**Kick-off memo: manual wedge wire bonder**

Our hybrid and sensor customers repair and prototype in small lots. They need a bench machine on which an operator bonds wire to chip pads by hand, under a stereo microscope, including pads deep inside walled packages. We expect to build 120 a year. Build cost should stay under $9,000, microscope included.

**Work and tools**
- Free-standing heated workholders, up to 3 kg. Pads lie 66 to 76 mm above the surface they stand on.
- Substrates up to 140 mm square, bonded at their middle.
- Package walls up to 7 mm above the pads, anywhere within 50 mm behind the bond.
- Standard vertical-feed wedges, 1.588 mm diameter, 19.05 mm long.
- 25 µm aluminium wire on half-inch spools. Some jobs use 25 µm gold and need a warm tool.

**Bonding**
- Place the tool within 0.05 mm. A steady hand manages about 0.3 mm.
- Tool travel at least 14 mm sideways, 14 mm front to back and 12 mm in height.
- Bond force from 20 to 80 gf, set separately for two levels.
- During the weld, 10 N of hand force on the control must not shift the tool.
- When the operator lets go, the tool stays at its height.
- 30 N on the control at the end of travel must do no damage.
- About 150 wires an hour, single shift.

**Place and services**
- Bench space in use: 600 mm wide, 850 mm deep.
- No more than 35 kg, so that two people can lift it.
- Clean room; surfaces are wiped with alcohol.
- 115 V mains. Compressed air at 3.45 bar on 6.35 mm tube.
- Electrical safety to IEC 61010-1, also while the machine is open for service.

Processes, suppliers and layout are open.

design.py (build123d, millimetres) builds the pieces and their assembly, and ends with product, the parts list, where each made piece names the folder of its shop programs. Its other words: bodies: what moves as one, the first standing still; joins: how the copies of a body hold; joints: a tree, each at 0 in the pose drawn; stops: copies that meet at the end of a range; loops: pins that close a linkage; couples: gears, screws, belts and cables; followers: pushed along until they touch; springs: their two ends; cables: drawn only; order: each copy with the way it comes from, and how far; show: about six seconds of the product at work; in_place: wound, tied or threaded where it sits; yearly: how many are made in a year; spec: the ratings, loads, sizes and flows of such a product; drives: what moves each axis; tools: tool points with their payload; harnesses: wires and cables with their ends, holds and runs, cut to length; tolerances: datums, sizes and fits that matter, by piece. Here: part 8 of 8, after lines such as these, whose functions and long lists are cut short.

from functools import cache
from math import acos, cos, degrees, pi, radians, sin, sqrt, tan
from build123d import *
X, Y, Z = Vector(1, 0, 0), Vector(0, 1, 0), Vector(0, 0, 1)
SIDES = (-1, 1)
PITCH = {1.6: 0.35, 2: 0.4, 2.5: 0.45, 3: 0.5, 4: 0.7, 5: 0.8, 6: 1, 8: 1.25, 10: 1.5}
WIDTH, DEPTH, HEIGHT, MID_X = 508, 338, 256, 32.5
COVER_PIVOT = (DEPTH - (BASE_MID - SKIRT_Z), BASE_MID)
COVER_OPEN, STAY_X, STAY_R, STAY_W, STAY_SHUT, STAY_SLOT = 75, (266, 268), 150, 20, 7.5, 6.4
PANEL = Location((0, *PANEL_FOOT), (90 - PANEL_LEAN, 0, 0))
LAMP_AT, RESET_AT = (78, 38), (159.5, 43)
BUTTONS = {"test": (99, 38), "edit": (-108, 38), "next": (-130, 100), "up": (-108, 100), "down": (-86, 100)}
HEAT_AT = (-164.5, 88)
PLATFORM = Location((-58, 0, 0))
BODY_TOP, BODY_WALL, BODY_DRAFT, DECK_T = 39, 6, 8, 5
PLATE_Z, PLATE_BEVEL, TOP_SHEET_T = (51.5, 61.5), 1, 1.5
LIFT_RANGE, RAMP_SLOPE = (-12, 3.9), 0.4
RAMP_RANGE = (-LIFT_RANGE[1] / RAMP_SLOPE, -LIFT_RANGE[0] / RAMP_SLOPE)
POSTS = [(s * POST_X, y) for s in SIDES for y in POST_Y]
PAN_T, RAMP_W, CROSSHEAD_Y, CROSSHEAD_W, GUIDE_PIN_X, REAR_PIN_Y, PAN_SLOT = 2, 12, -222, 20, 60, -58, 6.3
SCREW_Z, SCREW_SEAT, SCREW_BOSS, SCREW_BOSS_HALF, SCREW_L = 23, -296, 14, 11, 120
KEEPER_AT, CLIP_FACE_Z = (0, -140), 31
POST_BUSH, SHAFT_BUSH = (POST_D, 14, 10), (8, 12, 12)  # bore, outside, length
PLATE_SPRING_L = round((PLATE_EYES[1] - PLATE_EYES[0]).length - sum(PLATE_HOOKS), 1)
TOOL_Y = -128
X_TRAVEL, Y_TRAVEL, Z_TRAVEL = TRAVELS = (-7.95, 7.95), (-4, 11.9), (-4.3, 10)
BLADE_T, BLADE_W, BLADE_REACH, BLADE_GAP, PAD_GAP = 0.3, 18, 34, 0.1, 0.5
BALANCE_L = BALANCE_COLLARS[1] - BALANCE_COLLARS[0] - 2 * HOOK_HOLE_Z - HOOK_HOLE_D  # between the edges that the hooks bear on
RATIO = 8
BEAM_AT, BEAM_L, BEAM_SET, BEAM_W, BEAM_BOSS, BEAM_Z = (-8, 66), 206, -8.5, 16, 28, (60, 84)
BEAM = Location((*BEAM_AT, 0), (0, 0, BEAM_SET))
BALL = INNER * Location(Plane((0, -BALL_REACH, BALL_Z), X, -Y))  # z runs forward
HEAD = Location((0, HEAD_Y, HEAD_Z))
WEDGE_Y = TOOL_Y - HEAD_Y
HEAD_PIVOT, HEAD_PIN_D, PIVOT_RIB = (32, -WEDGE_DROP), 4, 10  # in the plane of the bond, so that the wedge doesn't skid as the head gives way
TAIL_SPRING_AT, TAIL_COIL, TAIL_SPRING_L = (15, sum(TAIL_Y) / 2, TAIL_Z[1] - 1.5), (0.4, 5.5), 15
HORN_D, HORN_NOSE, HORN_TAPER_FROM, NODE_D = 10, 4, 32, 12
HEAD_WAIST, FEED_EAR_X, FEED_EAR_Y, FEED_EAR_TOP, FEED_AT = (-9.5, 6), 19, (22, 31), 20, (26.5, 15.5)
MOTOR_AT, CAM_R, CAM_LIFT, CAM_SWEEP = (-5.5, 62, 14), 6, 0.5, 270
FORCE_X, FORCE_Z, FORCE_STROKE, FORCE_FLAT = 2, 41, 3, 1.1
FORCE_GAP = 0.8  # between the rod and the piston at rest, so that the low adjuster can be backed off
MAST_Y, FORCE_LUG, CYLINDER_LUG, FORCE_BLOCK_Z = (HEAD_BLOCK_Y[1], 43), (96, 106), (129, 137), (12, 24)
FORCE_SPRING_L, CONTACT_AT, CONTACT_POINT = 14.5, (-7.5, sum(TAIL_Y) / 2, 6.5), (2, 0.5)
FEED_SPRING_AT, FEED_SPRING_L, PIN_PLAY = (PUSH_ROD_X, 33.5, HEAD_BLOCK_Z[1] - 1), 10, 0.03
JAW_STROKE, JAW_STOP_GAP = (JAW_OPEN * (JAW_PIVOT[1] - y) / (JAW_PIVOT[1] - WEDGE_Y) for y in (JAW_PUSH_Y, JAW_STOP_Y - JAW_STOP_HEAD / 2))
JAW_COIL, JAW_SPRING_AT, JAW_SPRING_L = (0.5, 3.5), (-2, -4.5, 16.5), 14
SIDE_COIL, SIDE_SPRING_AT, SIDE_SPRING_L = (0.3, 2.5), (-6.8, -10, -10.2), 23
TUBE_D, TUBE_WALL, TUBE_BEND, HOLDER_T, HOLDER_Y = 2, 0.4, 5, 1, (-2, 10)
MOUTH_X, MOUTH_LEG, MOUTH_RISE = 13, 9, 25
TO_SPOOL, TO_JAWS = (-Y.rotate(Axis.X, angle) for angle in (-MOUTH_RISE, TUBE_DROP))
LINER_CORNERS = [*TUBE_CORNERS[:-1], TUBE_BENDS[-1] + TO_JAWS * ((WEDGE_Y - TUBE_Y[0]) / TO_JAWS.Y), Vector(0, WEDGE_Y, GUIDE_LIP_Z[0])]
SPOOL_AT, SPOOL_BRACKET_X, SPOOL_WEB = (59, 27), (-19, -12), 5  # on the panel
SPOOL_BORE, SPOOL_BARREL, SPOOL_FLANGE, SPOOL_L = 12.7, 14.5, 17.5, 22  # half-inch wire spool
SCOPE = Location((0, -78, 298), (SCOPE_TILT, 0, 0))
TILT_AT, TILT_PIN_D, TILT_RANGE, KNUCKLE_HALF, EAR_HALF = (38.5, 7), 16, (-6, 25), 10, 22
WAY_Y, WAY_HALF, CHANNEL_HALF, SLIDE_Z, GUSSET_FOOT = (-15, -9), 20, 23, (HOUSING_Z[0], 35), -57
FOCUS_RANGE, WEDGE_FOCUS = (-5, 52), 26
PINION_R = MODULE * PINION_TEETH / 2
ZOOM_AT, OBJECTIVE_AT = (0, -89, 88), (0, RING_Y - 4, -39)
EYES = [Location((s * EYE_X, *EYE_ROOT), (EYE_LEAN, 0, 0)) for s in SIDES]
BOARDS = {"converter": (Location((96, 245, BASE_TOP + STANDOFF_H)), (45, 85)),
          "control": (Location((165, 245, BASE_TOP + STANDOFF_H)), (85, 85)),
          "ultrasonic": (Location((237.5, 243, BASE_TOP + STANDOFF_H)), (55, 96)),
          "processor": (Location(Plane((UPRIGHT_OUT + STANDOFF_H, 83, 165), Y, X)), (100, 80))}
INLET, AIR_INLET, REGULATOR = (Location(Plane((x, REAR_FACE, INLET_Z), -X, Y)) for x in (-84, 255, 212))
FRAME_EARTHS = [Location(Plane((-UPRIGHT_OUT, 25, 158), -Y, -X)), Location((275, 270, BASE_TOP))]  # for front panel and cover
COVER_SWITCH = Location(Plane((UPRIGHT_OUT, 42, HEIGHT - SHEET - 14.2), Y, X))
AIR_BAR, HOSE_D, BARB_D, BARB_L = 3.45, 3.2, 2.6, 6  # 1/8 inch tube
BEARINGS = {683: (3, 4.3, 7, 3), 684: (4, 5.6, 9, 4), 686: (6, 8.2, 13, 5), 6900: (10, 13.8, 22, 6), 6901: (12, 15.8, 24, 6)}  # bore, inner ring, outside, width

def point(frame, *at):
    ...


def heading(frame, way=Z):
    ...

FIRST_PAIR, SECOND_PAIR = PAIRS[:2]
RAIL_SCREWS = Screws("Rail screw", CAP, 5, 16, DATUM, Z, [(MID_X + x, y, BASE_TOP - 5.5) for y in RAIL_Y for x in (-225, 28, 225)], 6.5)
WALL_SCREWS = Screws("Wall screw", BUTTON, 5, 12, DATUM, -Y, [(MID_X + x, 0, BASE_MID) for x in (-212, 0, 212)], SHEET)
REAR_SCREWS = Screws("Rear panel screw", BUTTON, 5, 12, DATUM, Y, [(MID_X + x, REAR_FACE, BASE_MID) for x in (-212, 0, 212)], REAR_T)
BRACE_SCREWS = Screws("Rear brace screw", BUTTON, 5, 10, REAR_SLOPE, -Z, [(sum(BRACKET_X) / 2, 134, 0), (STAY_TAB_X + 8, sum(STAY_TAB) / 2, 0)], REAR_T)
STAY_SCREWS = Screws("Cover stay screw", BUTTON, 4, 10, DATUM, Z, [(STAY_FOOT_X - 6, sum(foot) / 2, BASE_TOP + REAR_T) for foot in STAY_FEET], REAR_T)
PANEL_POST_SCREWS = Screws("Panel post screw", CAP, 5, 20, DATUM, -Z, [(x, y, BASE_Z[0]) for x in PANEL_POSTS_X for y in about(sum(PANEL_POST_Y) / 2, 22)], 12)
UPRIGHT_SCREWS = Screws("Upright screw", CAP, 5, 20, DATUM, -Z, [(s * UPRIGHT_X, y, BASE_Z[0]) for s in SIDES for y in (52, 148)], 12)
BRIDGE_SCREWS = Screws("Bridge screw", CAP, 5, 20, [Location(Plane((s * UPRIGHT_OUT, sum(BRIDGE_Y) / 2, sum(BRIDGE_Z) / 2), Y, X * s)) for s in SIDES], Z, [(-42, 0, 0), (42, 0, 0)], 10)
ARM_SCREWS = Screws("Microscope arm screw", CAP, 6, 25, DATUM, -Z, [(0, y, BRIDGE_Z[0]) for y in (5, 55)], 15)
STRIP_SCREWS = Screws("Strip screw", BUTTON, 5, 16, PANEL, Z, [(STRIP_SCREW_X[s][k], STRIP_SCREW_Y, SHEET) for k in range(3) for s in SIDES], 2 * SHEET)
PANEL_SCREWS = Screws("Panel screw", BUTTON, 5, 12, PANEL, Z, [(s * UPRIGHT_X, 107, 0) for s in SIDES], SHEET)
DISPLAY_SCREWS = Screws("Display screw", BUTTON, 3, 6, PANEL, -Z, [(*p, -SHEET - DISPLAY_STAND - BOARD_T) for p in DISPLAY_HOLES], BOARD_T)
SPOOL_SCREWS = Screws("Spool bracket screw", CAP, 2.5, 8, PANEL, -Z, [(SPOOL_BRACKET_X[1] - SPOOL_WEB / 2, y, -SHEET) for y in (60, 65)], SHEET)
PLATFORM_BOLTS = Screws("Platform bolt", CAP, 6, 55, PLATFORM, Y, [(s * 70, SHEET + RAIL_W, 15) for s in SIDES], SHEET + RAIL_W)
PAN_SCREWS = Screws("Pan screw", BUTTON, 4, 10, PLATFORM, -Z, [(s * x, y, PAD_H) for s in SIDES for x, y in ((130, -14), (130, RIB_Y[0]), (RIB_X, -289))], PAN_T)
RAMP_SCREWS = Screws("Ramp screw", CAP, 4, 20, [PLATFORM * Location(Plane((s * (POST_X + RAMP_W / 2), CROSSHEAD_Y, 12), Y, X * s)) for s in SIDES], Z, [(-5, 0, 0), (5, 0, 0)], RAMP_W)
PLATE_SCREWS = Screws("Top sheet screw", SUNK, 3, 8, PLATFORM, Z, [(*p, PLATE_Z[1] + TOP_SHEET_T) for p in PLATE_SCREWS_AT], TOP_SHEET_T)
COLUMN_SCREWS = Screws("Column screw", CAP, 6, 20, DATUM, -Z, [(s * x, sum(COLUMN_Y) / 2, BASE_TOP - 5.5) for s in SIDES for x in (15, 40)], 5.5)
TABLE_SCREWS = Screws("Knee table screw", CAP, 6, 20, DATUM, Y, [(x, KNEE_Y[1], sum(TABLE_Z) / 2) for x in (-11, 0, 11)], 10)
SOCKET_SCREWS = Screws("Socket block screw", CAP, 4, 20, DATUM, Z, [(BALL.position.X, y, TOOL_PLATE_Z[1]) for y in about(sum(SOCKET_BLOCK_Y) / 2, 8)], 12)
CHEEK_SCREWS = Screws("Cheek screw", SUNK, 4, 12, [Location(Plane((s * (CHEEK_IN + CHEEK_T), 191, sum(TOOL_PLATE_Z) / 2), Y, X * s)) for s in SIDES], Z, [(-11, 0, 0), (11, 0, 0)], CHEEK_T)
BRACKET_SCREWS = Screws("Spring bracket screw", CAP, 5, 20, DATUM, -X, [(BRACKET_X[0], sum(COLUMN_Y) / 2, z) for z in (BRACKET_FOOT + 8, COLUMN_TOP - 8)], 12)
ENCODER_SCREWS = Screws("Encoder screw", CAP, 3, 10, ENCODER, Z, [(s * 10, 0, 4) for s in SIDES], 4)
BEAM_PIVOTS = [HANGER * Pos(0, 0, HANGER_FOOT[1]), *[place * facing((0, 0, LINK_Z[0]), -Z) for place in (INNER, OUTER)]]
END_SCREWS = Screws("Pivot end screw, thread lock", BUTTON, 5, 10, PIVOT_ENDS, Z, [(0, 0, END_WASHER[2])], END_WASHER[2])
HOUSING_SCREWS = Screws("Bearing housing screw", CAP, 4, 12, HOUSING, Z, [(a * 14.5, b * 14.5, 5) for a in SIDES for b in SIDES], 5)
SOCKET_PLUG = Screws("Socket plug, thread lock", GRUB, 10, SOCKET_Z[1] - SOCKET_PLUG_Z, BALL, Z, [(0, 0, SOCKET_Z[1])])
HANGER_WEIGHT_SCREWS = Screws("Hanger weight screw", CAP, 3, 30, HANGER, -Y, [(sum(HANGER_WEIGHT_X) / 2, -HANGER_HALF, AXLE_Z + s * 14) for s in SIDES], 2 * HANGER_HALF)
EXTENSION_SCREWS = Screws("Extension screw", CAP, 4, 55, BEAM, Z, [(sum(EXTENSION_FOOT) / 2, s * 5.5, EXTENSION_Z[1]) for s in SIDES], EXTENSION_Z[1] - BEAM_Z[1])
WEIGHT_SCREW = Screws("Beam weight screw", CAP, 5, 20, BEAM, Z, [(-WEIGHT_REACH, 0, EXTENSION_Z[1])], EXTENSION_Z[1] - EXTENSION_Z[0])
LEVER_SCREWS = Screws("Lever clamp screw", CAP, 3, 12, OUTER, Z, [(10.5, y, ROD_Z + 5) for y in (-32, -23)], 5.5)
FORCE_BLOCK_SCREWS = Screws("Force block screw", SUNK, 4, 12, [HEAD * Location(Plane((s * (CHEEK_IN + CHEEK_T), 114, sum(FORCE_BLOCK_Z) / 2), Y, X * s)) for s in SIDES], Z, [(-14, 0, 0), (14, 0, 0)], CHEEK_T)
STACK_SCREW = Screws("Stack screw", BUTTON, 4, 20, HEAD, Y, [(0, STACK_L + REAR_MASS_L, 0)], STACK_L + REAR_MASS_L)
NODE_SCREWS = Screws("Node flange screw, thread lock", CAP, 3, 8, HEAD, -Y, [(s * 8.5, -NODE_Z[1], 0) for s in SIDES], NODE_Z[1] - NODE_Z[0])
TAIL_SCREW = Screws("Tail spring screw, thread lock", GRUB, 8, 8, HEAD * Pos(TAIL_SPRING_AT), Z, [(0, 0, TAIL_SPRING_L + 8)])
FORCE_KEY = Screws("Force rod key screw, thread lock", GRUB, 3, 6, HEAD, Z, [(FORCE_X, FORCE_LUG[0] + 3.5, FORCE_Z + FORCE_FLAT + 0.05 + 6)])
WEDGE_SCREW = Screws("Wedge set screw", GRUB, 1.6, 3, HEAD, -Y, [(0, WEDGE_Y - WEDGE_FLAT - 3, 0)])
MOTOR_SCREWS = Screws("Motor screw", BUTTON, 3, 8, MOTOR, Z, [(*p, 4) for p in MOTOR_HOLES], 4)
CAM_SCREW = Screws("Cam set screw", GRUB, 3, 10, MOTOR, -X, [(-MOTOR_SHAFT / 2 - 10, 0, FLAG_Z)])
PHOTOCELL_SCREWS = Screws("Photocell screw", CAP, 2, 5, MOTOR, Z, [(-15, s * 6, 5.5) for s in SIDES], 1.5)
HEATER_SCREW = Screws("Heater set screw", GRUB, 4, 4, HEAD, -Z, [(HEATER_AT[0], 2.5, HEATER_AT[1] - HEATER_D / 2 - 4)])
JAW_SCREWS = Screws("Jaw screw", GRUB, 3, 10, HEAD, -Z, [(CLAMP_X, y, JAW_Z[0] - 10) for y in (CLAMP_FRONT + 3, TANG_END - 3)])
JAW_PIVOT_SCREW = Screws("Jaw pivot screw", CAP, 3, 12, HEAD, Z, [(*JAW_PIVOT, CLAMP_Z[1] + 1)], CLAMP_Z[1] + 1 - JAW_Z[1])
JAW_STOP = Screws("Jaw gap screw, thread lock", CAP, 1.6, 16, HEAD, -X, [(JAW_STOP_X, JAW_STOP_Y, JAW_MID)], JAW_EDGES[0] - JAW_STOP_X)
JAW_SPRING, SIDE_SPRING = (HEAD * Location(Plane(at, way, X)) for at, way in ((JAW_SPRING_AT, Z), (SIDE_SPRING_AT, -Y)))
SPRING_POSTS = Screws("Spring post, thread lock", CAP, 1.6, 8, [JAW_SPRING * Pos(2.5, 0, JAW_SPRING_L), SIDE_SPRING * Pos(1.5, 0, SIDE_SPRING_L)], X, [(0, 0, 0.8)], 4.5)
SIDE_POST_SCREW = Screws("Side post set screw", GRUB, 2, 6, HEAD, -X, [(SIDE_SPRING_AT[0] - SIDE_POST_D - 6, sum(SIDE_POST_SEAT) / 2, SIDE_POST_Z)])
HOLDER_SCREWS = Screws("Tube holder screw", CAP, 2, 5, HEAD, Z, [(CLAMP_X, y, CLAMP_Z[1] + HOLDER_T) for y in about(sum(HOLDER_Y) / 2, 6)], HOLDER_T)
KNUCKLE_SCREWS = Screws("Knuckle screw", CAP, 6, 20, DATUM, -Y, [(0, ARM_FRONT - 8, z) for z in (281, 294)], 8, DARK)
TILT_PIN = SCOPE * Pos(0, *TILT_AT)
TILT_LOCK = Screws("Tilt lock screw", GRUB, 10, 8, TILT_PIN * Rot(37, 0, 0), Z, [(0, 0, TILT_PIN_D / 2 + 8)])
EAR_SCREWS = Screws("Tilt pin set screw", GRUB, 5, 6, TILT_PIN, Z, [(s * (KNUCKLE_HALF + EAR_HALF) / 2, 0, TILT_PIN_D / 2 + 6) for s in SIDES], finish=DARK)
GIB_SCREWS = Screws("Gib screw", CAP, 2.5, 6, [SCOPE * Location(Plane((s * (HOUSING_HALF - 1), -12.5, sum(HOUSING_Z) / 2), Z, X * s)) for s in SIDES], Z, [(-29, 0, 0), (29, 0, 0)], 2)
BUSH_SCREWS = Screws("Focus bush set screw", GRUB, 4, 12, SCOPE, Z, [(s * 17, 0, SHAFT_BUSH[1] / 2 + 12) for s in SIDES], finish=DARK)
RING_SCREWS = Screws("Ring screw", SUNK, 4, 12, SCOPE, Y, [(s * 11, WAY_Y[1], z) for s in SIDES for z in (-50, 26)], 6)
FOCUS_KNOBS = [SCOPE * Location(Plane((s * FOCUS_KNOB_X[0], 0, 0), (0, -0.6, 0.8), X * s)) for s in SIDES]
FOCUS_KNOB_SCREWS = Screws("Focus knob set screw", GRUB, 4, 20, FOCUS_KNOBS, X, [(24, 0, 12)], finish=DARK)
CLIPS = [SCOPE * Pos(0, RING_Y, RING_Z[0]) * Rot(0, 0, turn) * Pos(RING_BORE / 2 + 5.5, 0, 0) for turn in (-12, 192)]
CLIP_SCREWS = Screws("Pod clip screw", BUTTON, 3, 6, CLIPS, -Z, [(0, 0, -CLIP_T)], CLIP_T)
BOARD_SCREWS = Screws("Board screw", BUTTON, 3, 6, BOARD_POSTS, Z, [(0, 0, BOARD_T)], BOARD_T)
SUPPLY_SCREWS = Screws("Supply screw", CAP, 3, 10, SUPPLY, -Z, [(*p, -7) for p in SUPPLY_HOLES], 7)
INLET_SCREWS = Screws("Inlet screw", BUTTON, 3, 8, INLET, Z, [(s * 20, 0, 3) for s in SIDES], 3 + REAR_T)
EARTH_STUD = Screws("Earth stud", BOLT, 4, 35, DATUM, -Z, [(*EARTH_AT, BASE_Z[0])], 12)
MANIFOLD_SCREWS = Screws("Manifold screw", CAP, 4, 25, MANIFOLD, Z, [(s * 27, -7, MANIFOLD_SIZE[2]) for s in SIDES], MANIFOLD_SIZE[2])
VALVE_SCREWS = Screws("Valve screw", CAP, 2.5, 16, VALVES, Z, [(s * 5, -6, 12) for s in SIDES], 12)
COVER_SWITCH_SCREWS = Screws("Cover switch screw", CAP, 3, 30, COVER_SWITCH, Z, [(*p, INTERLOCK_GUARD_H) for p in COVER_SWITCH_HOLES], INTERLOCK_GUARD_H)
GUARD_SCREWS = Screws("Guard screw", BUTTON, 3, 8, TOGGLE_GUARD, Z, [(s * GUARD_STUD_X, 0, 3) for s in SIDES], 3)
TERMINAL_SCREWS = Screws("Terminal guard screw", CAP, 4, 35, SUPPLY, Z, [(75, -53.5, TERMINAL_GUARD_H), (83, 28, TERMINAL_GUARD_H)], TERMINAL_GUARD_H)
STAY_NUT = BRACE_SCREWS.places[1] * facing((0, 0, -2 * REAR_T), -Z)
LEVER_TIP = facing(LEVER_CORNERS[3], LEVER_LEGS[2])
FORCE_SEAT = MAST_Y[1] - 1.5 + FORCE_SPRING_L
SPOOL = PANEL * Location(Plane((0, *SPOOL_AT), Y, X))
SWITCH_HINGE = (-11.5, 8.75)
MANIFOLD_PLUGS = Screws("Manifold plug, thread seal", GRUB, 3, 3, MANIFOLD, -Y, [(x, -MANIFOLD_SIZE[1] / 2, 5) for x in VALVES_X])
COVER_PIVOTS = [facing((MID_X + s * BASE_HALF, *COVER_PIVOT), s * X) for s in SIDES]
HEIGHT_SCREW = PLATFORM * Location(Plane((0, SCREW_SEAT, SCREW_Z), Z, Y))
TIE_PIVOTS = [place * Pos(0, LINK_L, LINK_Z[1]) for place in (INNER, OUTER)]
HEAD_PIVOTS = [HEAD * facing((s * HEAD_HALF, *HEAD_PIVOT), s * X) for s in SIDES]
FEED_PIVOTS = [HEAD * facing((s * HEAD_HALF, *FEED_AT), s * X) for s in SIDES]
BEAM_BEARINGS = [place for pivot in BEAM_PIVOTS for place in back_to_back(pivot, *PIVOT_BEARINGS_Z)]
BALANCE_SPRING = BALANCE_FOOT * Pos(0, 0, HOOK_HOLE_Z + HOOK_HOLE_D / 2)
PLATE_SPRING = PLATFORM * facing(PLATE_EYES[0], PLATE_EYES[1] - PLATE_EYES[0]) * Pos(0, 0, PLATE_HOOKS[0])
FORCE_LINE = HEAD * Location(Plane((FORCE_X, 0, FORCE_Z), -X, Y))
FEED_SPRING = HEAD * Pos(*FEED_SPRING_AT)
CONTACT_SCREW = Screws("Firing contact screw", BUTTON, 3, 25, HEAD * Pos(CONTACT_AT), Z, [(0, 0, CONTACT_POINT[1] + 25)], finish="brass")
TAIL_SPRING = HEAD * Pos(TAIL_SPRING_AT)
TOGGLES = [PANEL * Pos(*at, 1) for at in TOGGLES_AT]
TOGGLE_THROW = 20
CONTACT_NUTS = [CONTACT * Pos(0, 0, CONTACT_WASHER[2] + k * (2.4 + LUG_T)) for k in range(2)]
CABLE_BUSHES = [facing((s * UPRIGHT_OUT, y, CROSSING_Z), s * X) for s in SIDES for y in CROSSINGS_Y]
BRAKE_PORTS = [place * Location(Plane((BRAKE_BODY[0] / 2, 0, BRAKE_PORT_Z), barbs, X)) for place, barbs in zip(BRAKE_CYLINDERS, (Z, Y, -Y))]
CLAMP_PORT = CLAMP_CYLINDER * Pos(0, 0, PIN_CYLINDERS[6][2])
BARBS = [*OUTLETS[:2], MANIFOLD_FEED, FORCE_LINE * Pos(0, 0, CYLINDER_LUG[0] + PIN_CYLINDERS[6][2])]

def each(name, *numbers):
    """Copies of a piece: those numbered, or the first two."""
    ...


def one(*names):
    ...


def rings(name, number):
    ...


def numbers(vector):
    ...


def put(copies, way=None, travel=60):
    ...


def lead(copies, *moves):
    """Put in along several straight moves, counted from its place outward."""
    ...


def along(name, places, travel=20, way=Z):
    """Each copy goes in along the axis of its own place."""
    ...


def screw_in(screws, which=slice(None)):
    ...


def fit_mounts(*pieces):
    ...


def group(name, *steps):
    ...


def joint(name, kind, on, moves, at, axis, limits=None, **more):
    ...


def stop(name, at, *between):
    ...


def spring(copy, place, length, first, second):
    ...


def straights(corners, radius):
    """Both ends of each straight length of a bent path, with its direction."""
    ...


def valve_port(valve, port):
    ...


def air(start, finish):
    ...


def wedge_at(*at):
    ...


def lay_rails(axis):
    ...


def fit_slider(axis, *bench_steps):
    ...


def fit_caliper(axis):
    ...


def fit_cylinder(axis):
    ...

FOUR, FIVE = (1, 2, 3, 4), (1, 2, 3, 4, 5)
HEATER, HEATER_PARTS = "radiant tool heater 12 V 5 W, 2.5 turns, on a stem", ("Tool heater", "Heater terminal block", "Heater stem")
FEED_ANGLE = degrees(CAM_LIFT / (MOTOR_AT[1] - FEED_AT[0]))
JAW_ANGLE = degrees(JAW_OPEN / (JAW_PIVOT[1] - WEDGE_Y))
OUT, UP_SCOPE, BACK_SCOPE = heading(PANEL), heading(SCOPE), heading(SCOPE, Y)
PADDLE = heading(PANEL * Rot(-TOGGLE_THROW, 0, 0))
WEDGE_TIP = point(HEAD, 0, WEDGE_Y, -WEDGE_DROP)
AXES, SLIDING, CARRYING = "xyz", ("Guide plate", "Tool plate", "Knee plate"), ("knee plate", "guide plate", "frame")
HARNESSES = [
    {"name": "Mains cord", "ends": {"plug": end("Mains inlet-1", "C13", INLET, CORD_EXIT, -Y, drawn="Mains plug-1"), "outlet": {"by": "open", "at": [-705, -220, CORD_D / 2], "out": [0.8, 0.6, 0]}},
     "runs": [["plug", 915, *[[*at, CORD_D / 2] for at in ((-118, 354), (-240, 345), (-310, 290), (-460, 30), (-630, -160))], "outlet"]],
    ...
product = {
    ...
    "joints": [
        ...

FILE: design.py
        joint("force cylinder", "slide", "tool plate", "force piston", point(FORCE_LINE, 0, 0, CYLINDER_LUG[0]), -Y, (0, FORCE_GAP + FORCE_STROKE)),
        joint("force preset", "slide", "tool plate", "force rod", point(FORCE_LINE, 0, 0, FORCE_LUG[0]), -Y, (0, FORCE_STROKE)),
        joint("spool", "hinge", "frame", "spool", point(SPOOL, 0, 0, SPOOL_BRACKET_X[1]), -X),
        joint("height knob", "hinge", "frame", "height screw", HEIGHT_SCREW.position, Y, [-v / PITCH[8] * 360 for v in RAMP_RANGE[::-1]]),
        joint("ramps", "slide", "frame", "ramps", point(PLATFORM, 0, CROSSHEAD_Y, SCREW_Z), Y, RAMP_RANGE),
        joint("platform height", "slide", "frame", "work plate", point(PLATFORM, *KEEPER_AT, PLATE_Z[0]), Z, LIFT_RANGE),
        joint("pod tilt", "hinge", "frame", "focus housing", TILT_PIN.position, -X, TILT_RANGE, holds_by=[*TILT_LOCK.names, "Tilt pin-1"]),
        joint("focus knob", "hinge", "focus housing", "focus knobs", SCOPE.position, -X, [degrees(v / PINION_R) for v in FOCUS_RANGE], holds_by=["Focus friction washer-1", "Focus housing-1"]),
        joint("focus", "slide", "focus housing", "pod", point(SCOPE, 0, WAY_Y[1], 0), UP_SCOPE, FOCUS_RANGE),
        joint("zoom", "hinge", "pod", "zoom knob", point(SCOPE, *ZOOM_AT), UP_SCOPE, (0, 300), holds_by=["Zoom knob-1", "Zoom pod hood-1"]),
        joint("cover", "hinge", "frame", "cover", (MID_X, *COVER_PIVOT), -X, (0, COVER_OPEN), holds_by=one("Stay friction washer", "Cover stay")),
        joint("cover switch", "hinge", "frame", "cover switch lever", point(COVER_SWITCH, *SWITCH_HINGE, 5), X, (0, 6)),
        joint("power toggle", "hinge", "frame", "power toggle", TOGGLES[0].position, X, (0, 2 * TOGGLE_THROW), holds_by=one("Toggle switch lever", "Toggle switch case")),
        # The feed switch and the buttons spring back by themselves
        joint("feed toggle", "hinge", "frame", "feed toggle", TOGGLES[1].position, X, (0, 2 * TOGGLE_THROW), holds_by="hand"),
        *[joint(f"{name} button", "slide", "frame", f"{name} button", point(PANEL, *at), -OUT, (0, 1.5), holds_by="hand") for name, at in {"reset": RESET_AT, **BUTTONS}.items()],
        joint("tool heat", "hinge", "frame", "heat knob", point(PANEL, *HEAT_AT), -OUT, (0, 300)),
    ],
    "stops": [
        *[stop(f"{axis} axis", at, f"{SLIDING[k]}-1", f"Slide stop pin-{k + 1}") for k, axis in enumerate(AXES) for at in TRAVELS[k]],
        stop("touchdown", 0, "Contact stud-1", "Contact point-1"),
        stop("jaw", 0, *each("Jaw jewel")), stop("jaw", JAW_ANGLE, *JAW_STOP.names, "Clamp arm-1"),
        stop("force preset", 0, "Low force adjuster-1", "Force block-1"), stop("force preset", FORCE_STROKE, "High force adjuster-1", "Force block-1"),
        *[stop("ramps", at, "Ramp guide pin-1", "Platform pan-1") for at in RAMP_RANGE],
        *[stop("focus", at, "Focus slide-1", "Focus stop pin-1") for at in FOCUS_RANGE],
        stop("pod tilt", TILT_RANGE[0], "Focus housing-1", "Tilt knuckle-1"), stop("pod tilt", TILT_RANGE[1], "Tilt stop pin-1", "Tilt knuckle-1"),
        stop("cover", 0, "Cover-1", "Foot rail-1"), stop("cover", COVER_OPEN, "Stay pin screw-1", "Cover stay-1"),
    ],
    "loops": [
        {"between": ["tie bar", "lever"], "at": numbers(TIE_PIVOTS[1].position), "axis": [0, 0, 1]},
        {"between": ["inner link", "tool plate"], "at": numbers(BALL.position), "axis": numbers(heading(BALL)), "type": "ball"},
    ],
    "couples": [
        {"follows": "ramps", "drive": "height knob", "ratio": -PITCH[8] / 360, "between": ["Ramp crosshead-1", "Height screw-1"]},
        {"follows": "focus", "drive": "focus knob", "ratio": radians(PINION_R), "between": ["Focus slide-1", "Focus pinion-1"]},
    ],
    "followers": [
        *[{"joint": "platform height", "between": [f"Lift post-{k}", f"Ramp bar-{(k + 1) // 2}"], "toward": -1} for k in FOUR],
        {"joint": "cover switch", "between": ["Cover switch lever-1", "Cover-1"], "toward": 1},
        {"joint": "wire feed", "between": ["Clamp push rod-1", "Feed cam-1"], "toward": -1},
        {"joint": "jaw", "between": ["Moving jaw-1", "Clamp cylinder rod-1"], "toward": -1},
        {"joint": "force preset", "between": ["Force rod-1", "Force cylinder rod-1"], "toward": -1},
    ],
    "springs": [
        spring("Balance spring-1", BALANCE_SPRING, BALANCE_L, "knee plate", "frame"),
        spring("Plate spring-1", PLATE_SPRING, PLATE_SPRING_L, "frame", "work plate"),
        spring("Force spring-1", FORCE_LINE * Pos(0, 0, FORCE_SEAT - FORCE_SPRING_L), FORCE_SPRING_L, "head", "force rod"),
        spring("Tail spring-1", TAIL_SPRING, TAIL_SPRING_L, "head", "tool plate"),
        spring("Feed spring-1", FEED_SPRING, FEED_SPRING_L, "head", "clamp arm"),
        spring("Jaw spring-1", JAW_SPRING, JAW_SPRING_L, "clamp arm", "jaw"),
        spring("Side spring-1", SIDE_SPRING, SIDE_SPRING_L, "clamp arm", "head"),
    ],
    # Mains, 115 V 2 A: fused inlet, power toggle, cover switch, 12 V supply; earth to the stud in the base plate, and on to the supply, both panels and the cover.
    # 12 V 12.5 A from the supply to the converter board, which fuses it at 4 A and makes 5 V 3 A; the control board passes 12 V to the ultrasonic board and 5 V to the processor.
    # Control board: feed motor 2 x 0.5 A; behind a 1.5 A fuse three valves of 0.17 A and the tool heater of 0.42 A.
    # Ultrasonic board: 12 V 0.8 A; piezo stack, 63 kHz 5 W. Stack and heater plug in at the head. The stack's return also grounds the head body.
    # The firing contact is gold on gold and carries 10 mA on a pair of its own; both its sides are insulated, and a filter of 22 ms rides out a knock.
    # Processor board: display, amber lamp, panel controls and height encoder.
    # Air, 3.45 bar: inlet, regulator, manifold; one valve for the three brakes, one for the force cylinder, one through the needle valve for the clamp cylinder.
    "harnesses": HARNESSES,
    "cables": [
        {"d": 0.05, "finish": "aluminium", "through": [
            ["frame", numbers(SPOOL.position + X * MOUTH_X + TO_SPOOL.rotate(Axis.X, 90) * (SPOOL_BARREL / 2 + 0.05)), numbers(-TO_SPOOL)],
            *[["clamp arm", numbers(point(HEAD, at)), numbers(way)] for at, way in straights(LINER_CORNERS, TUBE_BEND)],
            ["head", numbers(WEDGE_TIP), [0, 0, -1]]]},
    ],
    # Cylinders are rated at 3.45 bar, less their return springs. A brake holds its slide with 95 N, which is 12 N at the knob.
    "drives": [
        {"joint": "feed cam", "by": one("Feed motor case", "Feed motor shaft"), "rated": 0.06, "peak": 0.12, "speed": 1800},
        {"joint": "clamp cylinder", "by": one("Clamp cylinder", "Clamp cylinder rod"), "rated": 8, "peak": 8, "speed": 50},
        {"joint": "force cylinder", "by": one("Force cylinder", "Force cylinder rod"), "rated": 8, "peak": 8, "speed": 50},
        *[{"joint": f"{axis} brake", "by": [f"Brake cylinder-{k + 1}", f"Brake cylinder rod-{k + 1}"], "rated": 158, "peak": 158, "speed": 50} for k, axis in enumerate(AXES)],
    ],
    "tools": [
        {"on": "Bonding wedge-1", "at": numbers(WEDGE_TIP), "payload_kg": 0.09},  # the highest bond force
        {"on": "Top sheet-1", "at": [0, TOOL_Y, PLATE_Z[1] + TOP_SHEET_T], "payload_kg": 3},  # a heated workholder
    ],
    "order": [
        put("Base plate-1"), put("Column-1", Z), *screw_in(COLUMN_SCREWS), put(each("Column dowel"), -Z),
        put(each("Foot rail"), -Z), *screw_in(RAIL_SCREWS), put(each("Rubber pad", *FOUR), -Z),
        *fit_mounts("Base plate"), *screw_in(EARTH_STUD), put("Earth nut-1", Z), *[put(copy, Z) for k in (1, 2, 3) for copy in (f"Earth washer-{k}", f"Earth nut-{k + 1}")],
        *lay_rails(2), *fit_slider(2), put("Spring anchor-1", Z), put(one("Drag plunger", "Drag plunger pin"), Y),
        group("knee table", put("Knee table-1"), put(each("Knee table dowel"), Y)), put("@knee table", -Y), *screw_in(TABLE_SCREWS), put("Height encoder scale-1", X), *lay_rails(0),

        group("transducer", put("Horn-1"), put("Stack sleeve-1", Y), *[put(f"{name}-{k}", Y) for k in FOUR for name in ("Piezo ring", "Electrode")], put("Rear mass-1", Y), *screw_in(STACK_SCREW)),
        group("moving jaw", put("Moving jaw-1"), put("Jaw jewel-1", -X, 10)), group("fixed jaw", put("Fixed jaw-1"), put("Jaw jewel-2", X, 10), put("Wire nozzle-1", -Z, 10)),
        *[group(f"{name.lower()} cylinder", put(one(f"{name} cylinder", f"{name} cylinder rod")), put(f"{name} cylinder nut-1", -way, 25), put(fitting, way, 10))
          for name, way, fitting in (("Clamp", -X, "Hose elbow-2"), ("Force", Y, "Hose barb-4"))],
        group("drag tube", put("Tube holder-1"), put("Drag tube-1", Z)),
        group("wire clamp", put("Clamp arm-1"), put("Clamp push rod-1", Y), lead("Side post-1", -12 * Y, -20 * X), *screw_in(SIDE_POST_SCREW),
              put("Jaw spring anchor-1", -X), put("Jaw anchor nut-1", -X), put("Jaw anchor nut-2", X),
              put(rings("Jaw", 2), Z), put("Jaw spacer-2", -Z), put("Jaw wave washer-1", -Z), put(rings("Jaw", 1), -Z), put("Jaw spacer-1", -Z),
              put("@moving jaw", -Z), put("Jaw spacer-3", Z), *screw_in(JAW_PIVOT_SCREW),
              put("@fixed jaw", -X), *screw_in(JAW_SCREWS), *screw_in(JAW_STOP), *screw_in(SPRING_POSTS, slice(0, 1)), lead("Jaw spring-1", -5 * Y, 20 * Z),
              put("@clamp cylinder", -X), put("@drag tube", Z), *screw_in(HOLDER_SCREWS), {**put("Wire liner-1"), "in_place": "threaded"}),
        group("head", put("Head body-1"), put("Stud bush-1", Z), put("Contact stud-1", Z), *along("Head pivot pin", HEAD_PIVOTS), put("Head spacer-1", -X, 20), put("Head wave washer-1", X, 20),
              put("@transducer", -Y), *screw_in(NODE_SCREWS), put(one(*HEATER_PARTS), -Z, 20), *screw_in(HEATER_SCREW),
              put("Feed spring-1", Z), put("@wire clamp", Z), put("Feed spacer-1", Z), *along("Feed pivot pin", FEED_PIVOTS), *screw_in(SPRING_POSTS, slice(1, 2)), lead("Side spring-1", 2 * Z, 2 * Y, -20 * Z),
              put(one("Feed motor case", "Feed motor shaft"), X), *screw_in(MOTOR_SCREWS), put("Feed cam-1", -X), *screw_in(CAM_SCREW),
              lead("Home photocell-1", 8 * Z, -40 * X), *screw_in(PHOTOCELL_SCREWS)),
        group("contact screw", put(CONTACT_SCREW.names), put("Contact point-1", -Z, 10)),
        group("force unit", put("Force block-1"), put("Contact bush-1", -Z), put("Contact washer-1", Z), *along("Contact nut", CONTACT_NUTS), put("@contact screw", Z, 30),
              group("force rod", put("Force rod-1"), put("Low force lock nut-1", Y), put("Low force adjuster-1", Y)), put("High force adjuster-1", Z), put("High force lock nut-1", Z),
              put("@force rod", -Y), *screw_in(FORCE_KEY), put("@force cylinder", Y)),
        *[group(f"{side} cheek", put(f"{side.title()} cheek-1"), put(rings("Head", k + 1), -SIDES[k] * X), *fit_mounts(f"{side.title()} cheek"))
          for k, side in enumerate(("left", "right"))],
        group("gooseneck", put("@head"), put("Force spring-1", Y), put("@force unit", Y), put("@left cheek", -X), put("@right cheek", X), *screw_in(FORCE_BLOCK_SCREWS),
              put("Tail spring-1", Z), *screw_in(TAIL_SCREW)),

        group("ball joint", put("Socket block-1"), put("Ball socket-1", -Y), *[put(copy, -Y) for copy in one("Ball stud", "Socket plunger", "Socket spring")], *screw_in(SOCKET_PLUG)),
        group("inner link", put("Inner link-1"), put("Pivot pin-2", -Z), put("@ball joint", -Y)),
        group("outer link", put("Outer link-1"), put("Pivot pin-3", -Z)),
        group("tie bar", put("Tie bar-1"), put(rings("Tie", 1), -Z), put(rings("Tie", 2), -Z)),
        group("hanger", put("Hanger-1"), put("Hanger axle-1", X, 70), put("Pivot pin-1", Z), put("Spindle spacer-1", -X), put("Hanger counterweight-1", Y), *screw_in(HANGER_WEIGHT_SCREWS)),
        group("pantograph", put("Beam-1"), *[put(rings("Beam", k + 1), -heading(place)) for k, place in enumerate(BEAM_BEARINGS)],
              put("@hanger", -Z), put("@inner link", Z), put("@outer link", Z), *along("Pivot shim", BEAM_PIVOTS), *along("Pivot disc spring", BEAM_PIVOTS),
              *along("Pivot end washer", BEAM_PIVOTS), *screw_in(END_SCREWS, slice(0, 3)),
              put(each("Tie spacer"), Z), put("@tie bar", Z), put(each("Tie pivot screw"), Z)),
        group("bearing housing", put("Bearing housing-1"), put(rings("Spindle", 1), X, 10), put(rings("Spindle", 2), -X, 10)),
        put("Left upright-1", Z), *screw_in(UPRIGHT_SCREWS, FIRST_PAIR), put("@bearing housing", -X), *screw_in(HOUSING_SCREWS),
        put("@pantograph", X), *[put(copy, -X, 15) for copy in ("Axle shim-1", "Pivot disc spring-4", "Pivot end washer-4")], *screw_in(END_SCREWS, slice(3, 4)),
        put(each("Centring sleeve"), Z, 10), lead("Beam extension-1", 12 * Z, 100 * heading(BEAM, X)), *screw_in(EXTENSION_SCREWS), put("Beam counterweight-1", -X), *screw_in(WEIGHT_SCREW),
        lead("Right upright-1", 100 * X, -32 * Y, 100 * X), *screw_in(UPRIGHT_SCREWS, SECOND_PAIR), put(each("Upright dowel", *FOUR), -Z),
        *fit_caliper(0), *fit_slider(0), *lay_rails(1), *fit_caliper(1), *fit_slider(1, put(each("Socket block dowel"), Z)), *screw_in(SOCKET_SCREWS),
        put("@gooseneck", Z, 140), *screw_in(CHEEK_SCREWS),
        *fit_cylinder(0), *fit_cylinder(1), *fit_caliper(2), *fit_cylinder(2),
        put("Balance spring-1", Z, 200), put("Balance screw-1", Z, 200), put("Balance lock nut-1", Z), put("Spring bracket-1", Z, 150), *screw_in(BRACKET_SCREWS), put("Balance nut-1", Z),
        put("Height encoder head-1", X), *screw_in(ENCODER_SCREWS), put(one("Cover interlock switch", "Cover switch lever"), X),
        group("bridge", put("Bridge-1"), put("Microscope arm-1", Z), *screw_in(ARM_SCREWS), *fit_mounts("Bridge")), put("@bridge", Z), *screw_in(BRIDGE_SCREWS),
        *fit_mounts("Left upright", "Right upright"), *along("Cable bush", CABLE_BUSHES),
        *[step for k, place in enumerate(FRAME_EARTHS)
          for step in (group(f"earth screw {k + 1}", put(f"Earth screw-{k + 1}"), put(f"Earth washer-{k + 7}", -heading(place), 15)), put(f"@earth screw {k + 1}", heading(place), 15))],
        group("cover stay", put("Cover stay-1"), put("Cover stay nut-1", heading(STAY_NUT), 10)), put("@cover stay", Z), *screw_in(STAY_SCREWS),

        put("Power supply-1", Z), *screw_in(SUPPLY_SCREWS),
        *[step for k, (name, (place, _)) in enumerate(BOARDS.items())
          for step in (put(each("Board standoff", *range(4 * k + 1, 4 * k + 5)), heading(place), 20), put(f"{name.title()} board-1", heading(place), 20))], *screw_in(BOARD_SCREWS),
        group("manifold", put("Air manifold-1"), *screw_in(MANIFOLD_PLUGS), put("Needle valve-1", Z), put(each("Hose barb"), Z), put("Hose barb-3", X),
              put(each("Valve seal", *range(1, 7)), Z), put(each("Solenoid valve", 1, 2, 3), Z), *screw_in(VALVE_SCREWS)), put("@manifold", Z), *screw_in(MANIFOLD_SCREWS),
        group("rear panel", put("Rear panel-1"), *[put(copy, -Y, 15) for copy in ("Panel earth stud-1", "Earth washer-4", "Earth nut-5")],
              put(one("Mains inlet", "Air inlet"), Y), *screw_in(INLET_SCREWS), put(each("Inlet nut"), -Y), put(one("Air regulator", "Air inlet nut"), -Y), put("Regulator nut-1", Y)),
        put("@rear panel", Y), *screw_in(REAR_SCREWS), *screw_in(BRACE_SCREWS),

        put(each("Panel post"), Z), *screw_in(PANEL_POST_SCREWS), put("Front wall-1", -Y, 160), *screw_in(WALL_SCREWS),
        group("work plate", put("Work plate-1"), put([*each("Lift post", *FOUR), "Plate spring anchor-1"], -Z), put("Top sheet-1", Z), *screw_in(PLATE_SCREWS)),
        group("ramps", put("Ramp crosshead-1"), put("Ramp bar-1", -X), put("Ramp bar-2", X), *screw_in(RAMP_SCREWS), put(each("Ramp guide pin", *FOUR), -Z)),
        group("platform", put("Platform body-1"), put(each("Post bush", *FOUR), Z), put("Height screw bush-1", -Y), put("@work plate", Z), put("Keeper screw-1", -Z), put("Spring anchor-2", -Z),
              put("@ramps", -Z), put("Height screw-1", -Y, 130), put("Height screw clip-1", -Z), put("Plate spring-1", -Z), put("Platform pan-1", -Z), *screw_in(PAN_SCREWS), put(each("Rubber pad", 5, 6), -Z)),
        put("@platform", -Y), *screw_in(PLATFORM_BOLTS),
        put("Lever rod-1", -Y), *screw_in(LEVER_SCREWS), put("Ball knob-1", heading(LEVER_TIP)),

        group("spool mount", put("Spool bracket-1"), put(rings("Spool", 2), X), put("Spool hub-1", X), put("Hub O-ring-1", X), put("Spool O-ring-1", X),
              put("Spool spacer-2", -X), put("Spool wave washer-1", -X), put(rings("Spool", 1), -X), put("Spool spacer-1", -X), put("Spool nut-1", -X)),
        group("front panel", put("Front panel-1"), put([*each("Display stud", *FOUR), *each("Guard stud"), "Panel earth stud-2"], -OUT), put([*each("Strip nut"), *each("Adhesive tie mount")], -OUT),
              put("Earth washer-5", -OUT), put("Earth nut-6", -OUT), put("Display-1", -OUT), *screw_in(DISPLAY_SCREWS),
              *[lead(one(f"{name} switch case", f"{name} switch lever"), -7 * OUT, -30 * PADDLE) for name in ("Toggle", "Feed")], lead(each("Dress nut"), 3.6 * OUT, 30 * PADDLE),
              *[put([f"Push button case-{k}", f"Push button plunger-{k}"], -OUT) for k in FIVE],
              put(one("Reset button case", "Reset button plunger"), -OUT), put(one("Heat potentiometer", "Heat potentiometer shaft"), -OUT),
              put(["Dress nut-3", *each("Panel nut", *FIVE, 6), "Amber lamp-1"], OUT), put("Lamp nut-1", -OUT), put([*each("Push button cap", *FIVE), "Heat knob-1"], OUT),
              put("@spool mount", OUT), *screw_in(SPOOL_SCREWS)),
        put("@front panel", -Y, 160), *screw_in(PANEL_SCREWS), put(one("Left strip", "Right strip"), OUT, 10), *screw_in(STRIP_SCREWS), put("Badge-1", OUT, 10),
        put("Toggle guard-1", -OUT, 25), lead(GUARD_SCREWS.names, -40 * OUT, 120 * Z),  # guards and boot hang on the mains wires

        put("Interlock guard-1", X, 20), *screw_in(COVER_SWITCH_SCREWS), lead("Inlet boot-1", -32 * Y, 110 * Z, -25 * Y), {**put("Boot cable tie-1"), "in_place": "tied"},
        put("Terminal guard-1", Z), *screw_in(TERMINAL_SCREWS), put("Bonding wedge-1", -Z, 25), *screw_in(WEDGE_SCREW), put("Wire spool-1", X),
        group("cover", put("Cover-1"), put(["Stay stud-1", "Panel earth stud-3"], -X, 20), put("Earth washer-6", -X, 20), put("Earth nut-7", -X, 20)),
        *along("Cover shim", COVER_PIVOTS), *along("Cover contact washer", COVER_PIVOTS), put("@cover", Z, 300), *along("Cover washer", COVER_PIVOTS), *along("Cover pivot screw", COVER_PIVOTS),
        lead("Stay friction washer-1", -25 * Y, -35 * X), *[put(copy, -X, 35) for copy in ("Stay friction washer-2", "Stay spring washer-1", "Stay pin screw-1")],  # with the cover raised

        put("Tilt knuckle-1", -Y), *screw_in(KNUCKLE_SCREWS),
        group("focus slide", put("Pod ring-1"), put("Focus slide-1", BACK_SCOPE), *screw_in(RING_SCREWS)),
        group("focus mount", put("Focus housing-1"), put("Focus stop pin-1", -BACK_SCOPE), put("Tilt stop pin-1", BACK_SCOPE), put("Focus pinion-1", X, 90), put("Focus bush-1", -X), put("Focus bush-2", X),
              *screw_in(BUSH_SCREWS), put("@focus slide", -BACK_SCOPE), put(each("Focus gib"), UP_SCOPE, 110), *screw_in(GIB_SCREWS),
              *along("Focus friction washer", FOCUS_KNOBS, 30), *along("Focus knob", FOCUS_KNOBS, 30), *screw_in(FOCUS_KNOB_SCREWS), *along("Knob disc", FOCUS_KNOBS)),
        put("@focus mount", -BACK_SCOPE), put("Tilt pin-1", X), *screw_in(EAR_SCREWS), *screw_in(TILT_LOCK),
        put([*one("Zoom pod body", "Zoom pod hood", "Objective window", "Zoom knob"), *each("Eyepiece barrel"), *each("Eyepiece collar")], UP_SCOPE, 100),
        *along("Pod clip", CLIPS, way=X), put(CLIP_SCREWS.names, -UP_SCOPE, 80),
        *[put([f"Eyepiece-{k + 1}", f"Eye lens-{k + 1}"], heading(SCOPE * eye)) for k, eye in enumerate(EYES)], put("Mains plug-1", Y),
    ],
    "show": [
        {"move": {**wedge_at(-5, -3, 4), "zoom": 90, "focus knob": round(degrees(WEDGE_FOCUS / PINION_R)), "height knob": 720}, "seconds": 1},
        {"move": {**wedge_at(-5, -3, -3.5), "touchdown": 0.1, "force cylinder": FORCE_GAP + FORCE_STROKE}, "seconds": 0.7},
        {"move": {f"{axis} brake": PAD_GAP for axis in AXES}, "seconds": 0.3},
        {"move": {**{f"{axis} brake": 0 for axis in AXES}, "clamp cylinder": round(JAW_STROKE, 2), "force cylinder": 0}, "seconds": 0.2},
        {"move": {**wedge_at(-5, 2, 7), "touchdown": 0, "spool": 120}, "seconds": 0.9},
        {"move": {**wedge_at(-5, 7, -3.5), "touchdown": 0.1, "clamp cylinder": 0}, "seconds": 0.9},
        {"move": {"feed cam": CAM_SWEEP}, "seconds": 0.4},
        {"move": {**wedge_at(5, 3, 4), "touchdown": 0}, "seconds": 0.9},
        {"move": {**wedge_at(0, 0, 0), "feed cam": 0, "zoom": 0, "focus knob": 0, "height knob": 0}, "seconds": 0.9},
    ],
    "tolerances": {
        "Work plate": {"features": [{"at": [*at, PLATE_Z[0] + 1], "position": 0.05} for at in POSTS]},
        "Platform body": {"features": [{"at": [*at, BODY_TOP - POST_BUSH[2] / 2], "position": 0.04} for at in POSTS]},
        "Beam": {"features": [{"at": [x, BEARINGS[6900][2] / 2 - 0.7, z - s * BEARINGS[6900][3]], "place": 0.04} for x in (0, BEAM_L / RATIO, BEAM_L) for s, z in zip(SIDES, BEAM_Z)]},
        "together": [["Base plate", "Left upright"], ["Base plate", "Right upright"], ["Base plate", "Column"], ["Knee plate", "Knee table"], ["Tool plate", "Socket block"]],
    },
    "spec": {
        "size": [WIDTH, 686, 356],
        "grams": 30000,
        "volts": 115, "watts": 150, "bar": AIR_BAR, "hot": {"Tool heater-1": 300, "Heater terminal block-1": 60},  # the temperatures are estimates
        "flows": [air(point(AIR_INLET, 0, 0, 8), valve_port(2, 0)),
                  *[air(valve_port(k, 1), point(port, 0, 0, -2)) for k, port in enumerate((BRAKE_PORTS[0], BARBS[3], CLAMP_PORT))]],
        "work": [
            {"drive": "height knob", "by": "finger", "out": "platform height", "travel": LIFT_RANGE[1] - LIFT_RANGE[0], "newtons": 30},  # a workholder's weight
            {"drive": "feed cam", "by": "motor", "out": "wire feed", "travel": round(FEED_ANGLE, 1), "newtons": round(1.5 * (FEED_AT[0] - WEDGE_Y)), "rated": 60},  # 150 gf tear the wire
            {"drive": "force cylinder", "by": "fluid", "out": "force preset", "travel": FORCE_STROKE, "newtons": round(0.9 * (HEAD_PIVOT[0] - WEDGE_Y) / (FORCE_Z - HEAD_PIVOT[1]), 1), "rated": 8},  # 90 gf at the wedge
        ],
        "mates": [["Horn-1", "bond horn", numbers(point(HEAD, 0, WEDGE_Y, -HORN_NOSE / 2)), [0, 0, -1]], ["Bonding wedge-1", "bond tool"]],
    },
}
